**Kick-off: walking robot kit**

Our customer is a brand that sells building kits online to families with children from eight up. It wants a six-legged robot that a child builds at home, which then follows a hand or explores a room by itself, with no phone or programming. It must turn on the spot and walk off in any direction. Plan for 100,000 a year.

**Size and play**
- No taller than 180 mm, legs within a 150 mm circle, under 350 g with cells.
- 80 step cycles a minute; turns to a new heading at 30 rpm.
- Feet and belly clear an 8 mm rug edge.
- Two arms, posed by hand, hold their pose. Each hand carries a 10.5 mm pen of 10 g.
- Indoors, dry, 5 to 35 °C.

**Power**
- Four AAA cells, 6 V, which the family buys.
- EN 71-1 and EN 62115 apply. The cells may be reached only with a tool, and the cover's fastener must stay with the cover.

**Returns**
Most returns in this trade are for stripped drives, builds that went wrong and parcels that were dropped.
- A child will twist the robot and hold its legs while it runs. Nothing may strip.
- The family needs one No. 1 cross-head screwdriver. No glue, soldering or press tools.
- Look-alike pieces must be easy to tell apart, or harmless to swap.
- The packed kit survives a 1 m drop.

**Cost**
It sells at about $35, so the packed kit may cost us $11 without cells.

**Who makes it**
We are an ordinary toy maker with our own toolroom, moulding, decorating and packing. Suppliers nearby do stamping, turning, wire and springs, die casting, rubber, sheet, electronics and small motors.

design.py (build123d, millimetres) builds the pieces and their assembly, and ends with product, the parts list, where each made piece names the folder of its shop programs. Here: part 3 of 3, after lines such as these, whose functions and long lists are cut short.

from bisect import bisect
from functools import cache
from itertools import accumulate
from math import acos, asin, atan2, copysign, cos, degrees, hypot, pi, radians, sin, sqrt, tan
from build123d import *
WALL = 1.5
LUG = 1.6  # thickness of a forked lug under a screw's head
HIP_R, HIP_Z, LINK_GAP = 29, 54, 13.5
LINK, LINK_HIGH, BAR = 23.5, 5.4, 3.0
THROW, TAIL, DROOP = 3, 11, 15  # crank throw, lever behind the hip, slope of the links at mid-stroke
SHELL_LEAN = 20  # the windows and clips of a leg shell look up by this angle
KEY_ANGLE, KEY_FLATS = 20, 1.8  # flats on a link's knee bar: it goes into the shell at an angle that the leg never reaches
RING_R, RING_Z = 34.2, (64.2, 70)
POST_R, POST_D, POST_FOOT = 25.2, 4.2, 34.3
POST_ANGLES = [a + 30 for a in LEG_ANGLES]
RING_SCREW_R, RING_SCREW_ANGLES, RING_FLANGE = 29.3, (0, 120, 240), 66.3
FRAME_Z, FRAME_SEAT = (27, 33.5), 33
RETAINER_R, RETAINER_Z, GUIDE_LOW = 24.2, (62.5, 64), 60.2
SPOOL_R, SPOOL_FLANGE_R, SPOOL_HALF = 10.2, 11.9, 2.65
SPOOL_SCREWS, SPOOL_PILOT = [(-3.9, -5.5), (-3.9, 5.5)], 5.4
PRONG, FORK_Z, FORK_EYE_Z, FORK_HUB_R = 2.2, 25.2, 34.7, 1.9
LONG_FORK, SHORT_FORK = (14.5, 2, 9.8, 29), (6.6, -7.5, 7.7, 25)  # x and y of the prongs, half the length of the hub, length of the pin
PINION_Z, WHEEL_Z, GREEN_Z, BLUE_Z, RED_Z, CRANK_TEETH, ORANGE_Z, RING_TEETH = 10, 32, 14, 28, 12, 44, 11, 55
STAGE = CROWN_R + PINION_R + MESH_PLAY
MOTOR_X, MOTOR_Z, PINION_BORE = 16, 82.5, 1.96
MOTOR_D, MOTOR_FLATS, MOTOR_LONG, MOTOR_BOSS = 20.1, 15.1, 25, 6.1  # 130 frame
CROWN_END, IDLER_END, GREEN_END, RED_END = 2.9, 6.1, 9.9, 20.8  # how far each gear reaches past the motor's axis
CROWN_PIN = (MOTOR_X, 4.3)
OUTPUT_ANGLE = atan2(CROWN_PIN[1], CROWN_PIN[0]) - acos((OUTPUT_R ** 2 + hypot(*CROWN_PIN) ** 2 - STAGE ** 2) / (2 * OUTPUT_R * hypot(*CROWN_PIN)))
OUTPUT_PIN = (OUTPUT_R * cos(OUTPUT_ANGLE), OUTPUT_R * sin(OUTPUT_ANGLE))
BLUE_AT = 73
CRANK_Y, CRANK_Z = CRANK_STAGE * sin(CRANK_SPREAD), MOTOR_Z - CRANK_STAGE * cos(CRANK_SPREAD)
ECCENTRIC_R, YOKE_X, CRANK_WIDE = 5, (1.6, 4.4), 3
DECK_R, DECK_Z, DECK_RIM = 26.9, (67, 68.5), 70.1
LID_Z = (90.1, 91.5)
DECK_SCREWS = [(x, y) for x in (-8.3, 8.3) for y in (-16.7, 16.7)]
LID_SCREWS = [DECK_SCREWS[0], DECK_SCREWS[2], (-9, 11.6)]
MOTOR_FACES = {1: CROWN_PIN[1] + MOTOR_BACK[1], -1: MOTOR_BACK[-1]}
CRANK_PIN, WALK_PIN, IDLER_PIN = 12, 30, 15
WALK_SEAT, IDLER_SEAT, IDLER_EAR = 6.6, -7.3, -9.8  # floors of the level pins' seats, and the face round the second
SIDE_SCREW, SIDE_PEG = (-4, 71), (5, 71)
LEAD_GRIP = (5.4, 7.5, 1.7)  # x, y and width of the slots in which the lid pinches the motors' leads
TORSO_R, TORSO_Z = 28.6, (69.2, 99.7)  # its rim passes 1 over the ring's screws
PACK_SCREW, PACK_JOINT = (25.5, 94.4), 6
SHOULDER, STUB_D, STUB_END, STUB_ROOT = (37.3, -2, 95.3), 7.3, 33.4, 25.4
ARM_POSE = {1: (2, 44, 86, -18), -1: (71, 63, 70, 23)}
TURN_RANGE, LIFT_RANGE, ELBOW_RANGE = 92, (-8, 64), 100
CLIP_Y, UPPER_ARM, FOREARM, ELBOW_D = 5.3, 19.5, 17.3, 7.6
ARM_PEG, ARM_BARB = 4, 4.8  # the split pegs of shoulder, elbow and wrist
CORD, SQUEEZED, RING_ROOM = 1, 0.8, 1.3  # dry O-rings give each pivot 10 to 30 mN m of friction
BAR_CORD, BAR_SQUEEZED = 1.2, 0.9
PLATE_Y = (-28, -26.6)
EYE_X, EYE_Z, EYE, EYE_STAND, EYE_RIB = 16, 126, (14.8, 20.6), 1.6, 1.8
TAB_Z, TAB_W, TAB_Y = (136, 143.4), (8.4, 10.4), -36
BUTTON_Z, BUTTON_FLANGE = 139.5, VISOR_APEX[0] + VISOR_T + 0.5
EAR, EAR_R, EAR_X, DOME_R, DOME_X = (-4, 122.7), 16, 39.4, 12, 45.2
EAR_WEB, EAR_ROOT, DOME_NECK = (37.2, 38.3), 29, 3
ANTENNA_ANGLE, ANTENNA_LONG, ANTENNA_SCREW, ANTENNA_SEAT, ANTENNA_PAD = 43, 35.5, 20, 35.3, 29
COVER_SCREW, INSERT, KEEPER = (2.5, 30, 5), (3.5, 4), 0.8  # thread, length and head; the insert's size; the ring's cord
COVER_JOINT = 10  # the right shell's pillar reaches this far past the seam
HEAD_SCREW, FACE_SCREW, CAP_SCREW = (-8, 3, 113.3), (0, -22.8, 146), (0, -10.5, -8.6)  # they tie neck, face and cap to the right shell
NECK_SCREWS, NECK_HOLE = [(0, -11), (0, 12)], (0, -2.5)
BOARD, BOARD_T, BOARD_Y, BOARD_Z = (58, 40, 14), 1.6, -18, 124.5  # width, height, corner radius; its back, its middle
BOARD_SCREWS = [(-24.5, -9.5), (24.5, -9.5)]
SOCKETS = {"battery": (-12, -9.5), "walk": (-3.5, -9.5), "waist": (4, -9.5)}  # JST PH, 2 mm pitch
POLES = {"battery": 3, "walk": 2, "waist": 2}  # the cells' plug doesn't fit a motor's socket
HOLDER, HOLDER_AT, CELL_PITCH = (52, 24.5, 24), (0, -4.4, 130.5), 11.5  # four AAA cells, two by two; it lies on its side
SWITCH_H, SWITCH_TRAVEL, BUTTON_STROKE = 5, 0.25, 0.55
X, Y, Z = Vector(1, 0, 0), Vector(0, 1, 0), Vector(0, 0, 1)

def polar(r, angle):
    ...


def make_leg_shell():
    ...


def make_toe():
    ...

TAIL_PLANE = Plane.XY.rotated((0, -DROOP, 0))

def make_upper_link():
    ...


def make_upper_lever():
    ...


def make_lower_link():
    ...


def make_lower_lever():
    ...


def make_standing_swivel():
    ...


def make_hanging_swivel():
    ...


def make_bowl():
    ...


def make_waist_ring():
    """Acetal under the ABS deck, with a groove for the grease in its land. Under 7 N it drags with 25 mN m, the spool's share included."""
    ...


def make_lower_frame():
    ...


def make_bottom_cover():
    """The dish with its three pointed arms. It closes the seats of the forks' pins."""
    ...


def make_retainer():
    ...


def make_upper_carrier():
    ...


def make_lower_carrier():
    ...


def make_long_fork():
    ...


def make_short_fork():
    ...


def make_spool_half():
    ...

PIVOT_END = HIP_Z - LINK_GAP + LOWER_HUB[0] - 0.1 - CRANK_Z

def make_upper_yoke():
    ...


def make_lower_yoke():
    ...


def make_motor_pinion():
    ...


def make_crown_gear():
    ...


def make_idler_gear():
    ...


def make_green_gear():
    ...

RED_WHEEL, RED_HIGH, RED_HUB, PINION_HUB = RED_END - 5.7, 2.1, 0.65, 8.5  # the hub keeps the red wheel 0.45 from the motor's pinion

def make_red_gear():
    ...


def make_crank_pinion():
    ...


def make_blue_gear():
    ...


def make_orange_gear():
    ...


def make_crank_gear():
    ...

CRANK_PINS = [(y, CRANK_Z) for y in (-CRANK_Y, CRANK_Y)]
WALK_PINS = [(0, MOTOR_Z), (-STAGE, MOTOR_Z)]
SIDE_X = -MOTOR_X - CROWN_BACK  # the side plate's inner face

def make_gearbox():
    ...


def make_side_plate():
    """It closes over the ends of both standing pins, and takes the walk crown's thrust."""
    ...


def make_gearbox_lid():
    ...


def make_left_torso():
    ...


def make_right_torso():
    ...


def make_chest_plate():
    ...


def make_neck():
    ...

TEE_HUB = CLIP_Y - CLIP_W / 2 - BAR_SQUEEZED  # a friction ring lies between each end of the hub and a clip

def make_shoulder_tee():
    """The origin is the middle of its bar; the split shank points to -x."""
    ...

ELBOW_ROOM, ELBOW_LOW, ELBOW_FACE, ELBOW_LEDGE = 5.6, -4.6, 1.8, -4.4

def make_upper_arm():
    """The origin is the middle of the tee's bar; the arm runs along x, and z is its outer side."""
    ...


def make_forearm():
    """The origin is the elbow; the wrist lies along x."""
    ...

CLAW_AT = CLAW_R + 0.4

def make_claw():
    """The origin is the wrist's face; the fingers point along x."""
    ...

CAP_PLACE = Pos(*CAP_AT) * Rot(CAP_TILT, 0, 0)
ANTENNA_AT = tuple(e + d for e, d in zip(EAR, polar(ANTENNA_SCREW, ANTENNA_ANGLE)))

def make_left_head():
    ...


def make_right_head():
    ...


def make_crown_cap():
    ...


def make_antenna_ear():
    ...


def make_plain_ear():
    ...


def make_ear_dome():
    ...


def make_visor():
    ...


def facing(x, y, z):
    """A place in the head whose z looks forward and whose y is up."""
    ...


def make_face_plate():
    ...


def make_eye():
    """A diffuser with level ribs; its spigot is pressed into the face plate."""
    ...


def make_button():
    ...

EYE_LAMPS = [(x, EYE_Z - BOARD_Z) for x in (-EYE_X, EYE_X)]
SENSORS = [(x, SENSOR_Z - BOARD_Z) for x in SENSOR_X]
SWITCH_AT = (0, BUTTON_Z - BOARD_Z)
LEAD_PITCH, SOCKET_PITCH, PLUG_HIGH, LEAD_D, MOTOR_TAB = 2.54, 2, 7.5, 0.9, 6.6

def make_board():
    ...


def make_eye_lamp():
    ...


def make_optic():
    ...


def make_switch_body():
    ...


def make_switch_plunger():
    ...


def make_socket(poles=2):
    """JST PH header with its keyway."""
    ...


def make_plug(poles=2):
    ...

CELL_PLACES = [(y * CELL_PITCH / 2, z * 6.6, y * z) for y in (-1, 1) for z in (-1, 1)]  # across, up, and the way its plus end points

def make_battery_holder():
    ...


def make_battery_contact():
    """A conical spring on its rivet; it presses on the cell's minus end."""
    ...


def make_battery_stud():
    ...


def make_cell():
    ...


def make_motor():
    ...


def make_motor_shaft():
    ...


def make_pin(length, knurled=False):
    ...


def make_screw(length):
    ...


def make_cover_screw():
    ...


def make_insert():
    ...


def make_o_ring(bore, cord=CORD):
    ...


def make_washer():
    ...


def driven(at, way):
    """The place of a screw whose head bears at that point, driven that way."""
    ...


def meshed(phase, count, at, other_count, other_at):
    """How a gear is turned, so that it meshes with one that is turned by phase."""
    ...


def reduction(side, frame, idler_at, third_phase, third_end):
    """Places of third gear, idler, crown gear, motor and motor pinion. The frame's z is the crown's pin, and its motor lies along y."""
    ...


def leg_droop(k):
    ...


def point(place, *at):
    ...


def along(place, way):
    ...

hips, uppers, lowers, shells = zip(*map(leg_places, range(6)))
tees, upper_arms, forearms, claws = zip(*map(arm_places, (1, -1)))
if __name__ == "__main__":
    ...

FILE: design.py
    upper_z, lower_z = HIP_Z + THROW, HIP_Z - LINK_GAP - THROW
    pivot_end = CRANK_Z - THROW + PIVOT_END

    output_phase = degrees(OUTPUT_ANGLE) * (1 - RING_TEETH / ORANGE_Z)
    green_at, waist_idler_at, waist_crown_at, waist_motor_at, waist_pinion_at = reduction(
        1, Pos(*CROWN_PIN, MOTOR_Z), (OUTPUT_PIN[0] - CROWN_PIN[0], OUTPUT_PIN[1] - CROWN_PIN[1]), meshed(output_phase, BLUE_Z, OUTPUT_PIN, GREEN_Z, CROWN_PIN), GREEN_END)
    red_at, walk_idler_at, walk_crown_at, walk_motor_at, walk_pinion_at = reduction(
        -1, Location((-MOTOR_X, 0, MOTOR_Z), (0, -90, 0)), (0, -STAGE), meshed(0, CRANK_TEETH, (CRANK_Z, -CRANK_Y), RED_Z, (MOTOR_Z, 0)), RED_END)
    motors = [waist_motor_at, walk_motor_at * Rot(0, 0, 90)]

    board_at = facing(0, BOARD_Y, BOARD_Z)
    on_board = board_at * Pos(0, 0, BOARD_T)
    sockets = [board_at * Location((*at, 0), (180, 0, 0)) for at in SOCKETS.values()]
    holder_at = Location(HOLDER_AT, (90, 0, 0))
    bays = [holder_at * Plane((way * (1.5 - HOLDER[0] / 2), y, z), z_dir=way * X).location for y, z, way in CELL_PLACES]

    swivel_s, swivel_h, upper_lever, lower_link, upper_link, lower_lever = make_standing_swivel(), make_hanging_swivel(), make_upper_lever(), make_lower_link(), make_upper_link(), make_lower_lever()
    shell, toe, spool, crank, crown, idler, pinion = make_leg_shell(), make_toe(), make_spool_half(), make_crank_gear(), make_crown_gear(), make_idler_gear(), make_motor_pinion()
    tee, upper_arm, forearm, claw, dome, eye = make_shoulder_tee(), make_upper_arm(), make_forearm(), make_claw(), make_ear_dome(), make_eye()
    motor, shaft, eye_lamp, optic, socket, plug = make_motor(), make_motor_shaft(), make_eye_lamp(), make_optic(), make_socket(), make_plug()
    cell, contact, stud, crank_pin = make_cell(), make_battery_contact(), make_battery_stud(), make_pin(CRANK_PIN)
    peg_ring, bar_ring = make_o_ring(ARM_PEG), make_o_ring(BAR, BAR_CORD)
    short_screw, screw, long_screw = make_screw(6), make_screw(8), make_screw(10)

    assembly = Compound(children=[
        Location() * make_bowl(),  # Bowl-1
        Location() * make_waist_ring(),  # Waist ring-1
        Location() * make_lower_frame(),  # Lower frame-1
        Location() * make_bottom_cover(),  # Bottom cover-1
        *[driven((*polar(RING_SCREW_R, a), RING_FLANGE), -Z) * screw for a in RING_SCREW_ANGLES],  # Ring screw
        *[driven((*polar(POST_R, a), FRAME_SEAT), Z) * screw for a in POST_ANGLES],  # Frame screw
        *[place * swivel_s for place in hips[::2]],  # Standing swivel
        *[place * swivel_h for place in hips[1::2]],  # Hanging swivel
        *[place * upper_lever for place in uppers[::2]],  # Upper lever
        *[place * upper_link for place in uppers[1::2]],  # Upper link
        *[place * lower_link for place in lowers[::2]],  # Lower link
        *[place * lower_lever for place in lowers[1::2]],  # Lower lever
        *[place * shell for place in shells],  # Leg shell
        *[place * toe for place in shells],  # Toe
        Pos(0, 0, upper_z) * make_upper_carrier(),  # Upper carrier-1
        Pos(0, 0, lower_z) * make_lower_carrier(),  # Lower carrier-1
        Pos(0, LONG_FORK[1], FORK_Z) * make_long_fork(),  # Long fork-1
        Pos(0, SHORT_FORK[1], FORK_Z) * make_short_fork(),  # Short fork-1
        Location((-LONG_FORK[3] / 2, LONG_FORK[1], FORK_Z), (0, 90, 0)) * make_pin(LONG_FORK[3]),  # Long fork pin-1
        Location((-SHORT_FORK[3] / 2, SHORT_FORK[1], FORK_Z), (0, 90, 0)) * make_pin(SHORT_FORK[3]),  # Short fork pin-1
        Pos(0, 0, CRANK_Z + THROW) * make_upper_yoke(),  # Upper yoke-1
        Pos(0, 0, CRANK_Z - THROW) * make_lower_yoke(),  # Lower yoke-1
        *[Location((0, 0, upper_z), (flip, 0, 0)) * spool for flip in (0, 180)],  # Spool half
        *[driven((*at, upper_z - SPOOL_HALF), Z) * long_screw for at in SPOOL_SCREWS],  # Spool screw
        Pos(0, 0, pivot_end - 0.5) * make_washer(),  # Washer-1
        driven((0, 0, pivot_end - 0.5), Z) * short_screw,  # Carrier screw-1
        Location() * make_gearbox(),  # Gearbox-1
        Location() * make_gearbox_lid(),  # Gearbox lid-1
        Location() * make_side_plate(),  # Side plate-1
        driven((SIDE_X - WALL, *SIDE_SCREW), X) * screw,  # Side screw-1
        Location() * make_retainer(),  # Retainer-1
        *[driven((*at, RETAINER_Z[0]), Z) * screw for at in DECK_SCREWS],  # Retainer screw
        *[driven((*at, LID_Z[1]), -Z) * screw for at in LID_SCREWS],  # Lid screw
        *[Location((CRANK_PIN / 2, *at), (0, -90, 0)) * crank_pin for at in CRANK_PINS],  # Crank pin
        Location((WALK_SEAT, *WALK_PINS[0]), (0, -90, 0)) * make_pin(WALK_PIN),  # Walk pin-1
        Location((IDLER_SEAT, *WALK_PINS[1]), (0, -90, 0)) * make_pin(IDLER_PIN),  # Idler pin-1
        Pos(*CROWN_PIN, DECK_Z[1]) * make_pin(22, True),  # Crown pin-1
        Location((*OUTPUT_PIN, LID_Z[1] + 0.5), (180, 0, 0)) * make_pin(30, True),  # Output pin-1
        *[Location((0, *at), (0, 90, 0)) * crank for at in CRANK_PINS],  # Crank gear
        red_at * make_crank_pinion(),  # Crank pinion-1
        red_at * Pos(0, 0, RED_WHEEL) * make_red_gear(),  # Red gear-1
        walk_idler_at * idler,  # Walk idler-1
        waist_idler_at * idler,  # Waist idler-1
        green_at * make_green_gear(),  # Green gear-1
        Location((*OUTPUT_PIN, BLUE_AT), (0, 0, output_phase)) * make_blue_gear(),  # Blue gear-1
        Location((*OUTPUT_PIN, RING_Z[0]), (0, 0, output_phase)) * make_orange_gear(),  # Orange gear-1
        *[place * crown for place in (waist_crown_at, walk_crown_at)],  # Crown gear
        *[place * pinion for place in (waist_pinion_at, walk_pinion_at)],  # Motor pinion
        *[place * motor for place in motors],  # Motor
        *[place * shaft for place in motors],  # Motor shaft
        Location() * make_left_torso(),  # Left torso-1
        Location() * make_right_torso(),  # Right torso-1
        driven((WALL - PACK_JOINT, *PACK_SCREW), -X) * screw,  # Backpack screw-1
        Location() * make_chest_plate(),  # Chest plate-1
        Location() * make_neck(),  # Neck-1
        *[driven((*at, TORSO_Z[1] + WALL), -Z) * screw for at in NECK_SCREWS],  # Neck screw
        *[place * tee for place in tees],  # Shoulder tee
        *[place * upper_arm for place in upper_arms],  # Upper arm
        *[place * forearm for place in forearms],  # Forearm
        *[place * claw for place in claws],  # Claw
        *[place * Location((STUB_END - SHOULDER[0] - RING_ROOM / 2, 0, 0), (0, 90, 0)) * peg_ring for place in tees],  # Shoulder ring

        *[place * Location((0, side * (TEE_HUB + BAR_CORD / 2), 0), (90, 0, 0)) * bar_ring for place in tees for side in (1, -1)],  # Bar ring
        *[place * Pos(UPPER_ARM, 0, ELBOW_FACE - RING_ROOM / 2) * peg_ring for place in upper_arms],  # Elbow ring
        *[place * Location((-RING_ROOM / 2, 0, 0), (0, 90, 0)) * peg_ring for place in claws],  # Wrist ring
        Location() * make_left_head(),  # Left head-1
        Location() * make_right_head(),  # Right head-1
        driven(Vector(HEAD_SCREW) + X * LUG, -X) * screw,  # Head screw-1
        driven(Vector(FACE_SCREW) + X * LUG, -X) * screw,  # Face screw-1
        CAP_PLACE * driven(Vector(CAP_SCREW) + X * LUG, -X) * screw,  # Cap screw-1
        CAP_PLACE * make_crown_cap(),  # Crown cap-1
        Location() * make_antenna_ear(),  # Antenna ear-1
        Location() * make_plain_ear(),  # Plain ear-1
        driven((ANTENNA_SEAT, *ANTENNA_AT), -X) * make_cover_screw(),  # Antenna screw-1
        driven((COVER_JOINT + KEEPER, *ANTENNA_AT), -X) * make_o_ring(COVER_SCREW[0], KEEPER),  # Keeper ring-1
        driven((COVER_JOINT, *ANTENNA_AT), -X) * make_insert(),  # Insert-1
        *[Plane((side * EAR_WEB[1], *EAR), x_dir=(0, *polar(1, ANTENNA_ANGLE)), z_dir=side * X).location * dome for side in (1, -1)],  # Ear dome
        Location() * make_visor(),  # Visor-1
        Location() * make_face_plate(),  # Face plate-1
        *[facing(x, PLATE_Y[0] - EYE_STAND, EYE_Z) * eye for x in (-EYE_X, EYE_X)],  # Eye
        Location() * make_button(),  # Button-1
        board_at * make_board(),  # Board-1
        *[driven(point(board_at, *at), -Y) * screw for at in BOARD_SCREWS],  # Board screw
        *[on_board * Pos(*at) * eye_lamp for at in EYE_LAMPS],  # Eye lamp
        *[on_board * Pos(*at) * optic for at in SENSORS[::3]],  # Infrared emitter
        *[on_board * Pos(*at) * optic for at in SENSORS[1:3]],  # Phototransistor
        on_board * Pos(*SWITCH_AT) * make_switch_body(),  # Switch-1
        on_board * Pos(*SWITCH_AT) * make_switch_plunger(),  # Switch plunger-1
        sockets[0] * make_socket(POLES["battery"]),  # Battery socket-1
        sockets[1] * socket,  # Walk socket-1
        sockets[2] * socket,  # Waist socket-1
        sockets[0] * make_plug(POLES["battery"]),  # Battery plug-1
        sockets[1] * plug,  # Walk plug-1
        sockets[2] * plug,  # Waist plug-1
        holder_at * make_battery_holder(),  # Battery holder-1
        *[place * contact for place in bays],  # Contact spring
        *[place * Location((0, 0, HOLDER[0] - 3), (180, 0, 0)) * stud for place in bays],  # Contact stud
        *[place * Pos(0, 0, 3.9) * cell for place in bays],  # Cell
    ])

    def copies(name, count):
        return [f"{name}-{n}" for n in range(1, count + 1)]

    def hinge(name, on, moves, at, axis, **more):
        return {"name": name, "type": "hinge", "on": on, "moves": moves, "at": list(at), "axis": list(axis), **more}

    def put(names, way, travel):
        return {"put": names.split(", ") if isinstance(names, str) else names, "from": list(way), "travel": travel}

    def put_along(names, *moves):
        return {"put": names.split(", "), "path": [list(move) for move in moves]}

    TEAL, BLACK = "#27b6bb plastic", "#2b2c2e plastic"
    POM = "acetal (POM)"
    moulded = {
        ("ABS", TEAL): ["Leg shell", "Left torso", "Right torso", "Upper arm", "Forearm", "Left head", "Right head", "Ear dome"],
        ("ABS", BLACK): ["Bowl", "Lower frame", "Bottom cover", "Toe", "Gearbox", "Gearbox lid", "Side plate", "Retainer", "Chest plate", "Neck", "Claw", "Crown cap", "Antenna ear", "Plain ear", "Face plate", "Button"],
        ("PA6", BLACK): ["Upper lever", "Upper link", "Lower link", "Lower lever"],
        (POM, BLACK): ["Standing swivel", "Hanging swivel", "Upper carrier", "Lower carrier", "Upper yoke", "Lower yoke", "Spool half", "Long fork", "Short fork", "Waist ring", "Shoulder tee", "Crank gear"],
        (POM, "white plastic"): ["Crown gear", "Motor pinion", "Crank pinion"],
        (POM, "#e0485c plastic"): ["Red gear"],
        (POM, "#4cb748 plastic"): ["Green gear"],
        (POM, "#2f74d0 plastic"): ["Blue gear"],
        (POM, "#f08a24 plastic"): ["Orange gear"],
        ("PC", "#4a4c4e clear"): ["Visor"],
        ("PC", "#55bfff plastic"): ["Eye"],
    }
    pieces = {name: {"folder": name.lower().replace(" ", "_"), "material": material, "finish": finish} for (material, finish), names in moulded.items() for name in names}
    pieces |= {name: {"folder": "idler_gear", "material": POM, "finish": finish} for name, finish in (("Walk idler", TEAL), ("Waist idler", "#c4c7c9 plastic"))}
    pieces["Board"] = {"folder": "board", "material": "FR4", "finish": "green plastic"}
    for length, names in ((6, ("Carrier",)), (8, ("Ring", "Board", "Frame", "Retainer", "Lid", "Side", "Backpack", "Neck", "Head", "Face", "Cap")), (10, ("Spool",))):
        pieces |= {f"{name} screw": {"bought": f"TAPPING 2.3x{length}"} for name in names}
    pins = {"plain": (("Crank", CRANK_PIN), ("Walk", WALK_PIN), ("Idler", IDLER_PIN), ("Long fork", LONG_FORK[3]), ("Short fork", SHORT_FORK[3])), "knurled": (("Crown", 22), ("Output", 30))}
    pieces |= {f"{name} pin": {"bought": f"{kind} steel gear pin 2 x {length}", "material": "steel", "finish": "steel", "grams": round(0.0247 * length, 2)} for kind, sizes in pins.items() for name, length in sizes}
    MOTOR, SWITCH, CELL_HOLDER = "small brushed DC motor 130, 6 V, 12500 rpm", "tactile switch 6 x 6 x 5, surface mount, 1.6 N", "battery holder 4 x AAA with lead, 6 V"
    pieces |= {
        "Washer": {"bought": "ISO7089 M2.5"},
        "Antenna screw": {"bought": f"ISO7045 M{COVER_SCREW[0]}x{COVER_SCREW[1]}"},
        "Insert": {"bought": f"INSERT M{COVER_SCREW[0]}x{INSERT[1]}"},
        **{f"{name} ring": {"bought": f"ORING {bore:g}x{cord}", "material": "rubber", "finish": f"{colour} plastic"} for name, bore, cord, colour in (
            ("Shoulder", ARM_PEG, CORD, "black"), ("Bar", BAR, BAR_CORD, "red"), ("Elbow", ARM_PEG, CORD, "black"), ("Wrist", ARM_PEG, CORD, "black"), ("Keeper", COVER_SCREW[0], KEEPER, "white"))},  # a colour for each size
        "Cell": {"bought": "CELL AAA", "grams": 11.5},
        "Motor": {"bought": MOTOR, "finish": "zinc steel", "grams": 16.6},
        "Motor shaft": {"bought": MOTOR, "finish": "steel", "material": "steel", "grams": 0.27},
        "Switch": {"bought": SWITCH, "finish": "black plastic", "grams": 0.25},
        "Switch plunger": {"bought": SWITCH, "finish": "black plastic", "grams": 0.034},
        "Battery holder": {"bought": CELL_HOLDER, "finish": "black plastic", "material": "PP", "grams": 8},
        "Contact spring": {"bought": CELL_HOLDER, "finish": "nickel", "material": "spring steel", "grams": 0.15, "flexible": True},
        "Contact stud": {"bought": CELL_HOLDER, "finish": "nickel", "material": "brass", "grams": 0.1},
        "Eye lamp": {"bought": "LED 3 mm blue 20 mA", "finish": "#7cc8ff plastic", "grams": 0.1},
        "Infrared emitter": {"bought": "infrared LED 5 mm 940 nm, 20 mA, 0.03 W", "finish": "#55595c plastic", "grams": 0.3},
        "Phototransistor": {"bought": "phototransistor 5 mm with daylight filter, SFH 300 FA", "finish": "#45484b plastic", "grams": 0.3},
        **{f"{name.title()} {part}": {"bought": f"JST PH {bought}, {colour}, 2 A", "finish": f"{colour} plastic", "material": "PA6", "grams": round(grams * POLES[name], 2)}
           for name, colour in (("battery", "white"), ("walk", "red"), ("waist", "black"))
           for part, bought, grams in (("socket", f"header B{POLES[name]}B-PH-K", 0.06), ("plug", f"plug PHR-{POLES[name]}", 0.075))},
    }

    base = ["Bowl-1", "Waist ring-1", "Lower frame-1", "Bottom cover-1", "Long fork pin-1", "Short fork pin-1", *copies("Ring screw", 3), *copies("Frame screw", 6)]
    board_parts = [*copies("Eye lamp", 2), *copies("Infrared emitter", 2), *copies("Phototransistor", 2), "Switch-1"]
    socket_parts, plug_parts = ([f"{name.title()} {part}-1" for name in SOCKETS] for part in ("socket", "plug"))
    holder_parts = ["Battery holder-1", *copies("Contact spring", 4), *copies("Contact stud", 4)]
    bodies = {
        "base": base,
        "body": ["Gearbox-1", "Gearbox lid-1", "Side plate-1", "Side screw-1", "Retainer-1", *copies("Retainer screw", 4), *copies("Lid screw", 3), *copies("Crank pin", 2), "Walk pin-1", "Idler pin-1", "Crown pin-1", "Output pin-1",
                 *copies("Motor", 2), "Left torso-1", "Right torso-1", "Backpack screw-1", "Chest plate-1", "Neck-1", *copies("Neck screw", 2), "Left head-1", "Right head-1", "Head screw-1", "Crown cap-1",
                 "Face screw-1", "Cap screw-1", "Insert-1", "Keeper ring-1", "Antenna ear-1", "Plain ear-1", "Antenna screw-1", *copies("Ear dome", 2), "Visor-1", "Face plate-1", *copies("Eye", 2), "Board-1", *copies("Board screw", 2), *board_parts,
                 *socket_parts, *plug_parts, *holder_parts, *copies("Cell", 4)],
        "output gear": ["Orange gear-1", "Blue gear-1"], "green gear": ["Green gear-1"], "waist idler": ["Waist idler-1"], "waist crown": ["Crown gear-1"], "waist rotor": ["Motor shaft-1", "Motor pinion-1"],
        "front crank": ["Crank gear-1"], "rear crank": ["Crank gear-2"], "red gear": ["Red gear-1", "Crank pinion-1"], "walk idler": ["Walk idler-1"], "walk crown": ["Crown gear-2"], "walk rotor": ["Motor shaft-2", "Motor pinion-2"],
        "upper yoke": ["Upper yoke-1", *copies("Spool half", 2), *copies("Spool screw", 2)], "upper carrier": ["Upper carrier-1"], "long fork": ["Long fork-1"],
        "lower yoke": ["Lower yoke-1", "Washer-1", "Carrier screw-1"], "lower carrier": ["Lower carrier-1"], "short fork": ["Short fork-1"],
        "button": ["Button-1"], "plunger": ["Switch plunger-1"],
    }
    joints = [
        hinge("waist", "base", "body", (0, 0, RING_Z[0]), Z),
        hinge("walk", "body", "front crank", (0, *CRANK_PINS[0]), X),
        hinge("rear crank", "body", "rear crank", (0, *CRANK_PINS[1]), X),
        *[hinge(name, "body", name, point(place), X) for name, place in (("red gear", red_at), ("walk idler", walk_idler_at), ("walk crown", walk_crown_at))],
        *[hinge(name, "body", name, point(place), Z) for name, place in (("output gear", Pos(*OUTPUT_PIN, BLUE_AT)), ("green gear", green_at), ("waist idler", waist_idler_at), ("waist crown", waist_crown_at))],
        hinge("waist rotor", "body", "waist rotor", point(waist_motor_at), -Y),
        hinge("walk rotor", "body", "walk rotor", point(walk_motor_at), Y),
        {"name": "button", "type": "slide", "on": "body", "moves": "button", "at": [0, TAB_Y, BUTTON_Z], "axis": list(Y), "range": [0, SWITCH_TRAVEL]},
        {"name": "switch", "type": "slide", "on": "body", "moves": "plunger", "at": point(on_board, *SWITCH_AT), "axis": list(Y), "range": [0, SWITCH_TRAVEL]},
    ]
    couples = [{"follows": follows, "drive": drive, "ratio": ratio, "between": list(between)} for follows, drive, ratio, *between in (
        ("output gear", "waist", -RING_TEETH / ORANGE_Z, "Orange gear-1", "Waist ring-1"),
        ("green gear", "output gear", -BLUE_Z / GREEN_Z, "Green gear-1", "Blue gear-1"),
        ("waist idler", "green gear", -WHEEL_Z / PINION_Z, "Waist idler-1", "Green gear-1"),
        ("waist crown", "waist idler", -WHEEL_Z / PINION_Z, "Crown gear-1", "Waist idler-1"),
        ("waist rotor", "waist crown", WHEEL_Z / PINION_Z, "Motor pinion-1", "Crown gear-1"),
        ("red gear", "walk", -CRANK_TEETH / RED_Z, "Crank pinion-1", "Crank gear-1"),
        ("rear crank", "red gear", -RED_Z / CRANK_TEETH, "Crank gear-2", "Crank pinion-1"),
        ("walk idler", "red gear", -WHEEL_Z / PINION_Z, "Walk idler-1", "Red gear-1"),
        ("walk crown", "walk idler", -WHEEL_Z / PINION_Z, "Crown gear-2", "Walk idler-1"),
        ("walk rotor", "walk crown", WHEEL_Z / PINION_Z, "Motor pinion-2", "Crown gear-2"))]
    joins = [
        *[[pin, "Gearbox-1", "press"] for pin in ("Walk pin-1", "Idler pin-1", "Crown pin-1")], ["Output pin-1", "Gearbox lid-1", "press"],
        *[[f"Motor pinion-{n}", f"Motor shaft-{n}", "press"] for n in (1, 2)],
        ["Left torso-1", "Right torso-1", "press"], ["Insert-1", "Right head-1", "press"], ["Bottom cover-1", "Lower frame-1", "press"],
        ["Antenna ear-1", "Left head-1", "press"], ["Plain ear-1", "Right head-1", "press"], ["Ear dome-1", "Antenna ear-1", "snap"], ["Ear dome-2", "Plain ear-1", "snap"],
        *[[name, "Face plate-1", "press"] for name in copies("Eye", 2)],
        *[[name, "Battery holder-1", "press"] for name in holder_parts[1:]],  # the holder's maker rivets them
        *[[name, "Board-1", "solder"] for name in board_parts + socket_parts],
        *[[*pair, "press"] for pair in zip(plug_parts, socket_parts)],  # held by their contacts and a small latch
    ]

    # Each yoke rides on both cranks and carries its carrier round a circle. A fork keeps the carrier from turning with the waist.
    loops = []
    for level, fork, (half, y, *_), way, z in (("upper", "long fork", LONG_FORK, 1, upper_z), ("lower", "short fork", SHORT_FORK, -1, lower_z)):
        front, rear = ([-way * sum(YOKE_X) / 2, at, CRANK_Z + way * THROW] for at in (-CRANK_Y, CRANK_Y))
        joints += [hinge(f"{level} yoke", "front crank", f"{level} yoke", front, X), hinge(f"{level} carrier", f"{level} yoke", f"{level} carrier", (0, 0, z), Z),
                   {"name": fork, "type": "turn-slide", "on": "base", "moves": fork, "at": [0, y, FORK_Z], "axis": list(X)}]
        loops += [{"between": [f"{level} yoke", "rear crank"], "at": rear, "axis": list(X)}]
        loops += [{"type": "slot", "between": [f"{level} carrier", fork], "at": [x, y, FORK_EYE_Z], "axis": list(X), "along": list(Z)} for x in (-half, half)]

    # A leg is a parallelogram on a swivel. Its lever's eye slides on a spoke of the carrier.
    leg_steps, swivel_steps = [], []
    for k, (hip, upper, lower, shin) in enumerate(zip(hips, uppers, lowers, shells)):
        n, leg, level = k // 2 + 1, f"leg {k + 1}", ("upper", "lower")[k % 2]
        names = (f"Hanging swivel-{n}", f"Upper link-{n}", f"Lower lever-{n}") if k % 2 else (f"Standing swivel-{n}", f"Upper lever-{n}", f"Lower link-{n}")
        lever, across, out = (upper, lower)[k % 2], along(hip, Y), Vector(along(hip, X))
        bodies |= {f"{leg} swivel": [names[0]], f"{leg} upper": [names[1]], f"{leg} lower": [names[2]], f"{leg} shell": [f"Leg shell-{k + 1}", f"Toe-{k + 1}"]}
        joints += [hinge(f"{leg} swing", "base", f"{leg} swivel", point(hip), Z), hinge(f"{leg} upper lift", f"{leg} swivel", f"{leg} upper", point(upper), across),
                   hinge(f"{leg} lower lift", f"{leg} swivel", f"{leg} lower", point(lower), across), hinge(f"{leg} knee", f"{leg} upper", f"{leg} shell", point(shin), across)]
        loops += [{"between": [f"{leg} lower", f"{leg} shell"], "at": point(lower, LINK, 0, 0), "axis": across},
                  {"type": "slot", "between": [f"{level} carrier", f"{leg} {level}"], "at": point(lever * TAIL_PLANE.location, -TAIL, 0, 0), "axis": across, "along": list(out)}]
        joins += [[f"Toe-{k + 1}", f"Leg shell-{k + 1}", "press"], [names[1], names[0], "snap"], [names[2], names[0], "snap"]]
        swivel_steps.append(put(names[0], -Z, 45) | ({"turn": {"at": point(hip), "axis": list(Z), "angle": 90}} if k % 2 else {}))
        keyed = [put(name, along(shin, -Z), 20) | {"turn": {"at": point(place, LINK, 0, 0), "axis": across, "angle": -(SHELL_LEAN + leg_droop(k) + KEY_ANGLE)}} for name, place in zip(names[1:], (upper, lower))]
        leg_steps += [{"group": leg, "steps": [{"put": [f"Leg shell-{k + 1}"]}, *keyed, put(f"Toe-{k + 1}", along(shin, -Z), 15)]},
                      put_along(f"@{leg}", out * 6.75, Z * -60)]  # the lever's tail comes up round the swivel, and one push threads its eye and snaps both hips

    # The arms are posed by hand, and a friction ring in each pivot keeps the pose.
    arm_steps = []
    for n, (side, arm) in enumerate(((1, "left"), (-1, "right"))):
        turn, lift, elbow, _ = ARM_POSE[side]
        chain = ["body", f"{arm} tee", f"{arm} upper arm", f"{arm} forearm", f"{arm} claw"]
        names = [f"{arm.title()} torso-1", *[f"{name}-{n + 1}" for name in ("Shoulder tee", "Upper arm", "Forearm", "Claw")]]
        axes = (("shoulder turn", tees[n], -side * X, {"range": [-TURN_RANGE - turn, TURN_RANGE - turn], "after": {f"{arm} elbow": -elbow, f"{arm} shoulder lift": 40 - lift}}),
                ("shoulder lift", upper_arms[n], -Y, {"range": [LIFT_RANGE[0] - lift, LIFT_RANGE[1] - lift], "after": {f"{arm} shoulder turn": -turn, f"{arm} elbow": 90 - elbow}}),
                ("elbow", forearms[n], -side * Z, {"range": [-ELBOW_RANGE - elbow, ELBOW_RANGE - elbow], "after": {f"{arm} shoulder turn": -turn}}), ("wrist", claws[n], side * X, {}))
        shank_ring, bar_rings, elbow_ring, wrist_ring = f"Shoulder ring-{n + 1}", copies("Bar ring", 4)[2 * n:2 * n + 2], f"Elbow ring-{n + 1}", f"Wrist ring-{n + 1}"
        carried, holders = ([shank_ring, *bar_rings], [elbow_ring], [], [wrist_ring]), ([shank_ring, names[0]], [bar_rings[0], names[2]], [elbow_ring, names[3]], [wrist_ring, names[3]])
        for k, (name, place, way, more) in enumerate(axes):
            bodies[chain[k + 1]] = [names[k + 1], *carried[k]]
            joints.append(hinge(f"{arm} {name}", chain[k], chain[k + 1], point(place), along(place, way), holds_by=holders[k], **more))
            joins.append([names[k + 1], names[k], "snap"])
        arm_steps += [{"group": f"{arm} hand", "steps": [{"put": [names[4]]}, put(wrist_ring, along(claws[n], -X), 10)]},
                      {"group": f"{arm} arm", "steps": [{"put": [names[1]]}, put(shank_ring, along(tees[n], -X), 12), *[put(ring, along(tees[n], way), 8) for ring, way in zip(bar_rings, (Y, -Y))],
                                                        put(names[2], along(upper_arms[n], Z), 20), put(elbow_ring, along(upper_arms[n], -Z), 8), put(names[3], along(forearms[n], -Z), 15), put(f"@{arm} hand", along(claws[n], X), 15)]},
                      put(f"@{arm} arm", side * X, 30)]

    order = [
        {"put": ["Gearbox-1"]},
        # One pinch across both yokes holds the cranks in step, until their pins lie in the cradles. All other gears go singly onto standing pins.
        {"group": "cranks", "steps": [{"put": ["Upper yoke-1"]}, put(copies("Crank gear", 2), X, 8), put("Lower yoke-1", X, 15), put(copies("Crank pin", 2), X, 15)]},
        put("@cranks", Z, 70), put("Walk pin-1, Idler pin-1", -X, 40), put("Crank pinion-1", -X, 40), put("Red gear-1", -X, 30), put("Walk idler-1", -X, 25),
        put("Crown pin-1", Z, 35), put("Blue gear-1", Z, 30), put("Green gear-1", Z, 25), put("Waist idler-1", Z, 25),
        *[step for n in (1, 2) for step in ({"group": f"motor {n}", "steps": [{"put": [f"Motor-{n}", f"Motor shaft-{n}"]}, put(f"Motor pinion-{n}", -Y, 12)]}, put(f"@motor {n}", Z, 30))],
        put("Crown gear-2", -X, 20), put("Side plate-1", -X, 20), put("Side screw-1", -X, 20),
        put("Crown gear-1", Z, 20), {"group": "lid", "steps": [{"put": ["Gearbox lid-1"]}, put("Output pin-1", Z, 32)]}, put("@lid", Z, 35), put(copies("Lid screw", 3), Z, 15),
        put("Right torso-1", -X, 50), put("Chest plate-1", X, 30), put("Left torso-1", X, 50), put("Backpack screw-1", X, 45),
        # The torso now stands on its top, so that each piece of the base lies where it is put.
        {"group": "bowl", "steps": [{"put": ["Bowl-1"]}, put("Waist ring-1", Z, 15), put(copies("Ring screw", 3), Z, 15)]}, put("@bowl", -Z, 45),
        put("Orange gear-1", -Z, 45), put("Retainer-1", -Z, 45), put(copies("Retainer screw", 4), -Z, 45), *swivel_steps,
        put("Spool half-1", -Z, 45), put("Upper carrier-1", -Z, 45), put("Spool half-2", -Z, 60), put(copies("Spool screw", 2), -Z, 60),
        put("Lower carrier-1", -Z, 40), put("Washer-1", -Z, 40), put("Carrier screw-1", -Z, 40), *leg_steps,
        put("Long fork-1", -Z, 30), put("Short fork-1", -Z, 30), put("Lower frame-1", -Z, 40), put(copies("Frame screw", 6), -Z, 45),
        put_along("Long fork pin-1", X * 30, Z * -30), put_along("Short fork pin-1", X * 26, Z * -30), put("Bottom cover-1", -Z, 30),
        put("Neck-1", Z, 15), put(copies("Neck screw", 2), Z, 20),
        {"group": "board", "steps": [{"put": ["Board-1"]}, put(board_parts[:-1], -Y, 12), put("Switch-1, Switch plunger-1", -Y, 12), put(socket_parts, Y, 12)]},
        {"group": "face", "steps": [{"put": ["Face plate-1"]}, put(copies("Eye", 2), -Y, 10), put("@board", Y, 20), put(copies("Board screw", 2), Y, 15), put("Button-1", -Y, 20), put("Visor-1", -Y, 20), put(plug_parts, Y, 12)]},
        {"group": "battery", "steps": [{"put": holder_parts}, put("Cell-1, Cell-3", Y, 20), put("Cell-2, Cell-4", -Y, 20)]},
        {"group": "right shell", "steps": [{"put": ["Right head-1"]}, put("Insert-1", X, 10), put("Plain ear-1", -X, 20), put("Ear dome-2", -X, 15)]},
        put("@right shell", -X, 60), put("Head screw-1", X, 30), put("@face", X, 80), put("Face screw-1", X, 45), put("Crown cap-1", X, 40), put("Cap screw-1", X, 45), put("@battery", X, 60),
        {"group": "cover", "steps": [{"put": ["Left head-1"]}, put("Antenna ear-1", X, 20), put("Ear dome-1", X, 15), put("Antenna screw-1", X, 45), put("Keeper ring-1", -X, 10)]}, put("@cover", X, 60),
        *arm_steps,
    ]

    def lead(colour, *points):
        ways = [Vector(b) - Vector(a) for a, b in zip(points[:1] + points, points[1:] + points[-1:])]
        return {"d": LEAD_D, "finish": f"{colour} plastic", "through": [["body", list(at), list(way.normalized())] for at, way in zip(points, ways)]}

    # Rails: 6 V from four AAA cells through a 1.1 A resettable fuse for motors, eyes and emitters; 3.3 V, 0.1 A from it for controller, sensors and buzzer.
    # Each motor (0.3 A, 0.8 A stalled) has an H-bridge of four MOSFETs (4 A), a resettable fuse that holds 0.35 A and trips by 0.75, and two 28 AWG leads.
    # These run between the motors, through a grip on the lid and up the neck; a loop of 90 mm behind the cells lets them be plugged in with the face out of the head.
    # Eyes, infrared pairs, buzzer and button are on the board. The button stops both motors. No lead crosses the waist.
    cables = []
    plug_y, plug_z = BOARD_Y + PLUG_HIGH, BOARD_Z + SOCKETS["walk"][1]
    for side, name in ((1, "waist"), (-1, "walk")):
        for colour, way in (("red", 1), ("black", -1)):
            tab, end, lane, pole = side * (MOTOR_X + way * MOTOR_TAB), MOTOR_FACES[side] + MOTOR_LONG + 2, side * (2.6 + way * 0.6), SOCKETS[name][0] + side * way * SOCKET_PITCH / 2
            high, grip, rise = 87.8 + way * 0.6, side * (LEAD_GRIP[0] + way * LEAD_D / 2), side * (1.2 + way * 0.6)
            loop = [(rise, y, z) for y, z in ((-2.5, 100), (-1, 105), (5, 108.5), (16, 112), (27, 116), (32, 124), (28, 132), (20, 131), (16, 123), (13, 117.5), (6, 115.5))]
            cables.append(lead(colour, (tab, end, MOTOR_Z + 1), (tab - side * 0.8, end, high - 2.2), (tab - side * 4, end - (way < 0) * 0.3, high), (lane, 37, high), (lane, 25, high), (lane, 19.5, 90.5), (grip, 15.5, 94.5),
                               (grip, LEAD_GRIP[1] + 2.5, 95), (grip, LEAD_GRIP[1] - 2.5, 95), (side * (2 + way * 0.6), 0, 95.6), *loop, (rise, 0, plug_z), (pole, -7.3, plug_z), (pole, plug_y, plug_z)))
    for colour, way in (("red", 1), ("black", -1)):
        end, y, pole = -HOLDER[0] / 2, -1.5 + way * 0.6, SOCKETS["battery"][0] + (1 + way) * SOCKET_PITCH / 2  # one pole stays empty
        out, back = -12 - way * 0.6, -7 + way * 0.6  # a loop of 60 mm lets the holder slide out of the open head, to change the cells
        loop = [(out, 3, 117), (out, 15, 117), (out - 1.5, 21, 117), (-9.5, 26 + way * 0.6, 117), (back + 1.5, 21, 117), (back, 15, 117), (back, 3, 117), (back - 1, -2.5, 116.5)]
        cables.append(lead(colour, (end, y, 123), (end - 2, y, 122.4), (end - 3.2, y, 119.3), (end, y, 116.8), (-17, y, 116.8), *loop, (pole, -8, plug_z), (pole, plug_y, plug_z)))

    product = {
        "name": "Tobbie six-legged robot kit",
        "yearly": 100000,
        "pieces": pieces, "bodies": bodies, "joins": joins, "joints": joints, "loops": loops, "couples": couples,
        "followers": [{"joint": "switch", "between": ["Switch plunger-1", "Button-1"], "toward": -1}],
        "drives": [{"joint": "waist", "by": ["Motor-1", "Motor shaft-1"], "rated": 0.05, "peak": 0.1, "speed": 180},  # 328:1; the clutch sets the peak
                   {"joint": "walk", "by": ["Motor-2", "Motor shaft-2"], "rated": 0.05, "peak": 0.075, "speed": 480}],  # 120:1, likewise
        "tools": [{"on": f"Claw-{n}", "at": point(place, CLAW_AT, 0, 0), "payload_kg": 0.01} for n, place in enumerate(claws, 1)],
        "balances": True,
        "cables": cables,
        "order": order,
        "show": [{"light": True, "seconds": 0.4}, *[{"move": {"walk": walk, "waist": waist}, "seconds": seconds, "steady": True} for walk, waist, seconds in ((810, 0, 1.8), (810, 70, 0.6), (1530, 70, 1.6), (1800, 360, 1.8))]],
        "spec": {"grams": 240 + 46, "volts": 6},  # the kit, which is sold without cells, and four alkaline cells
    }
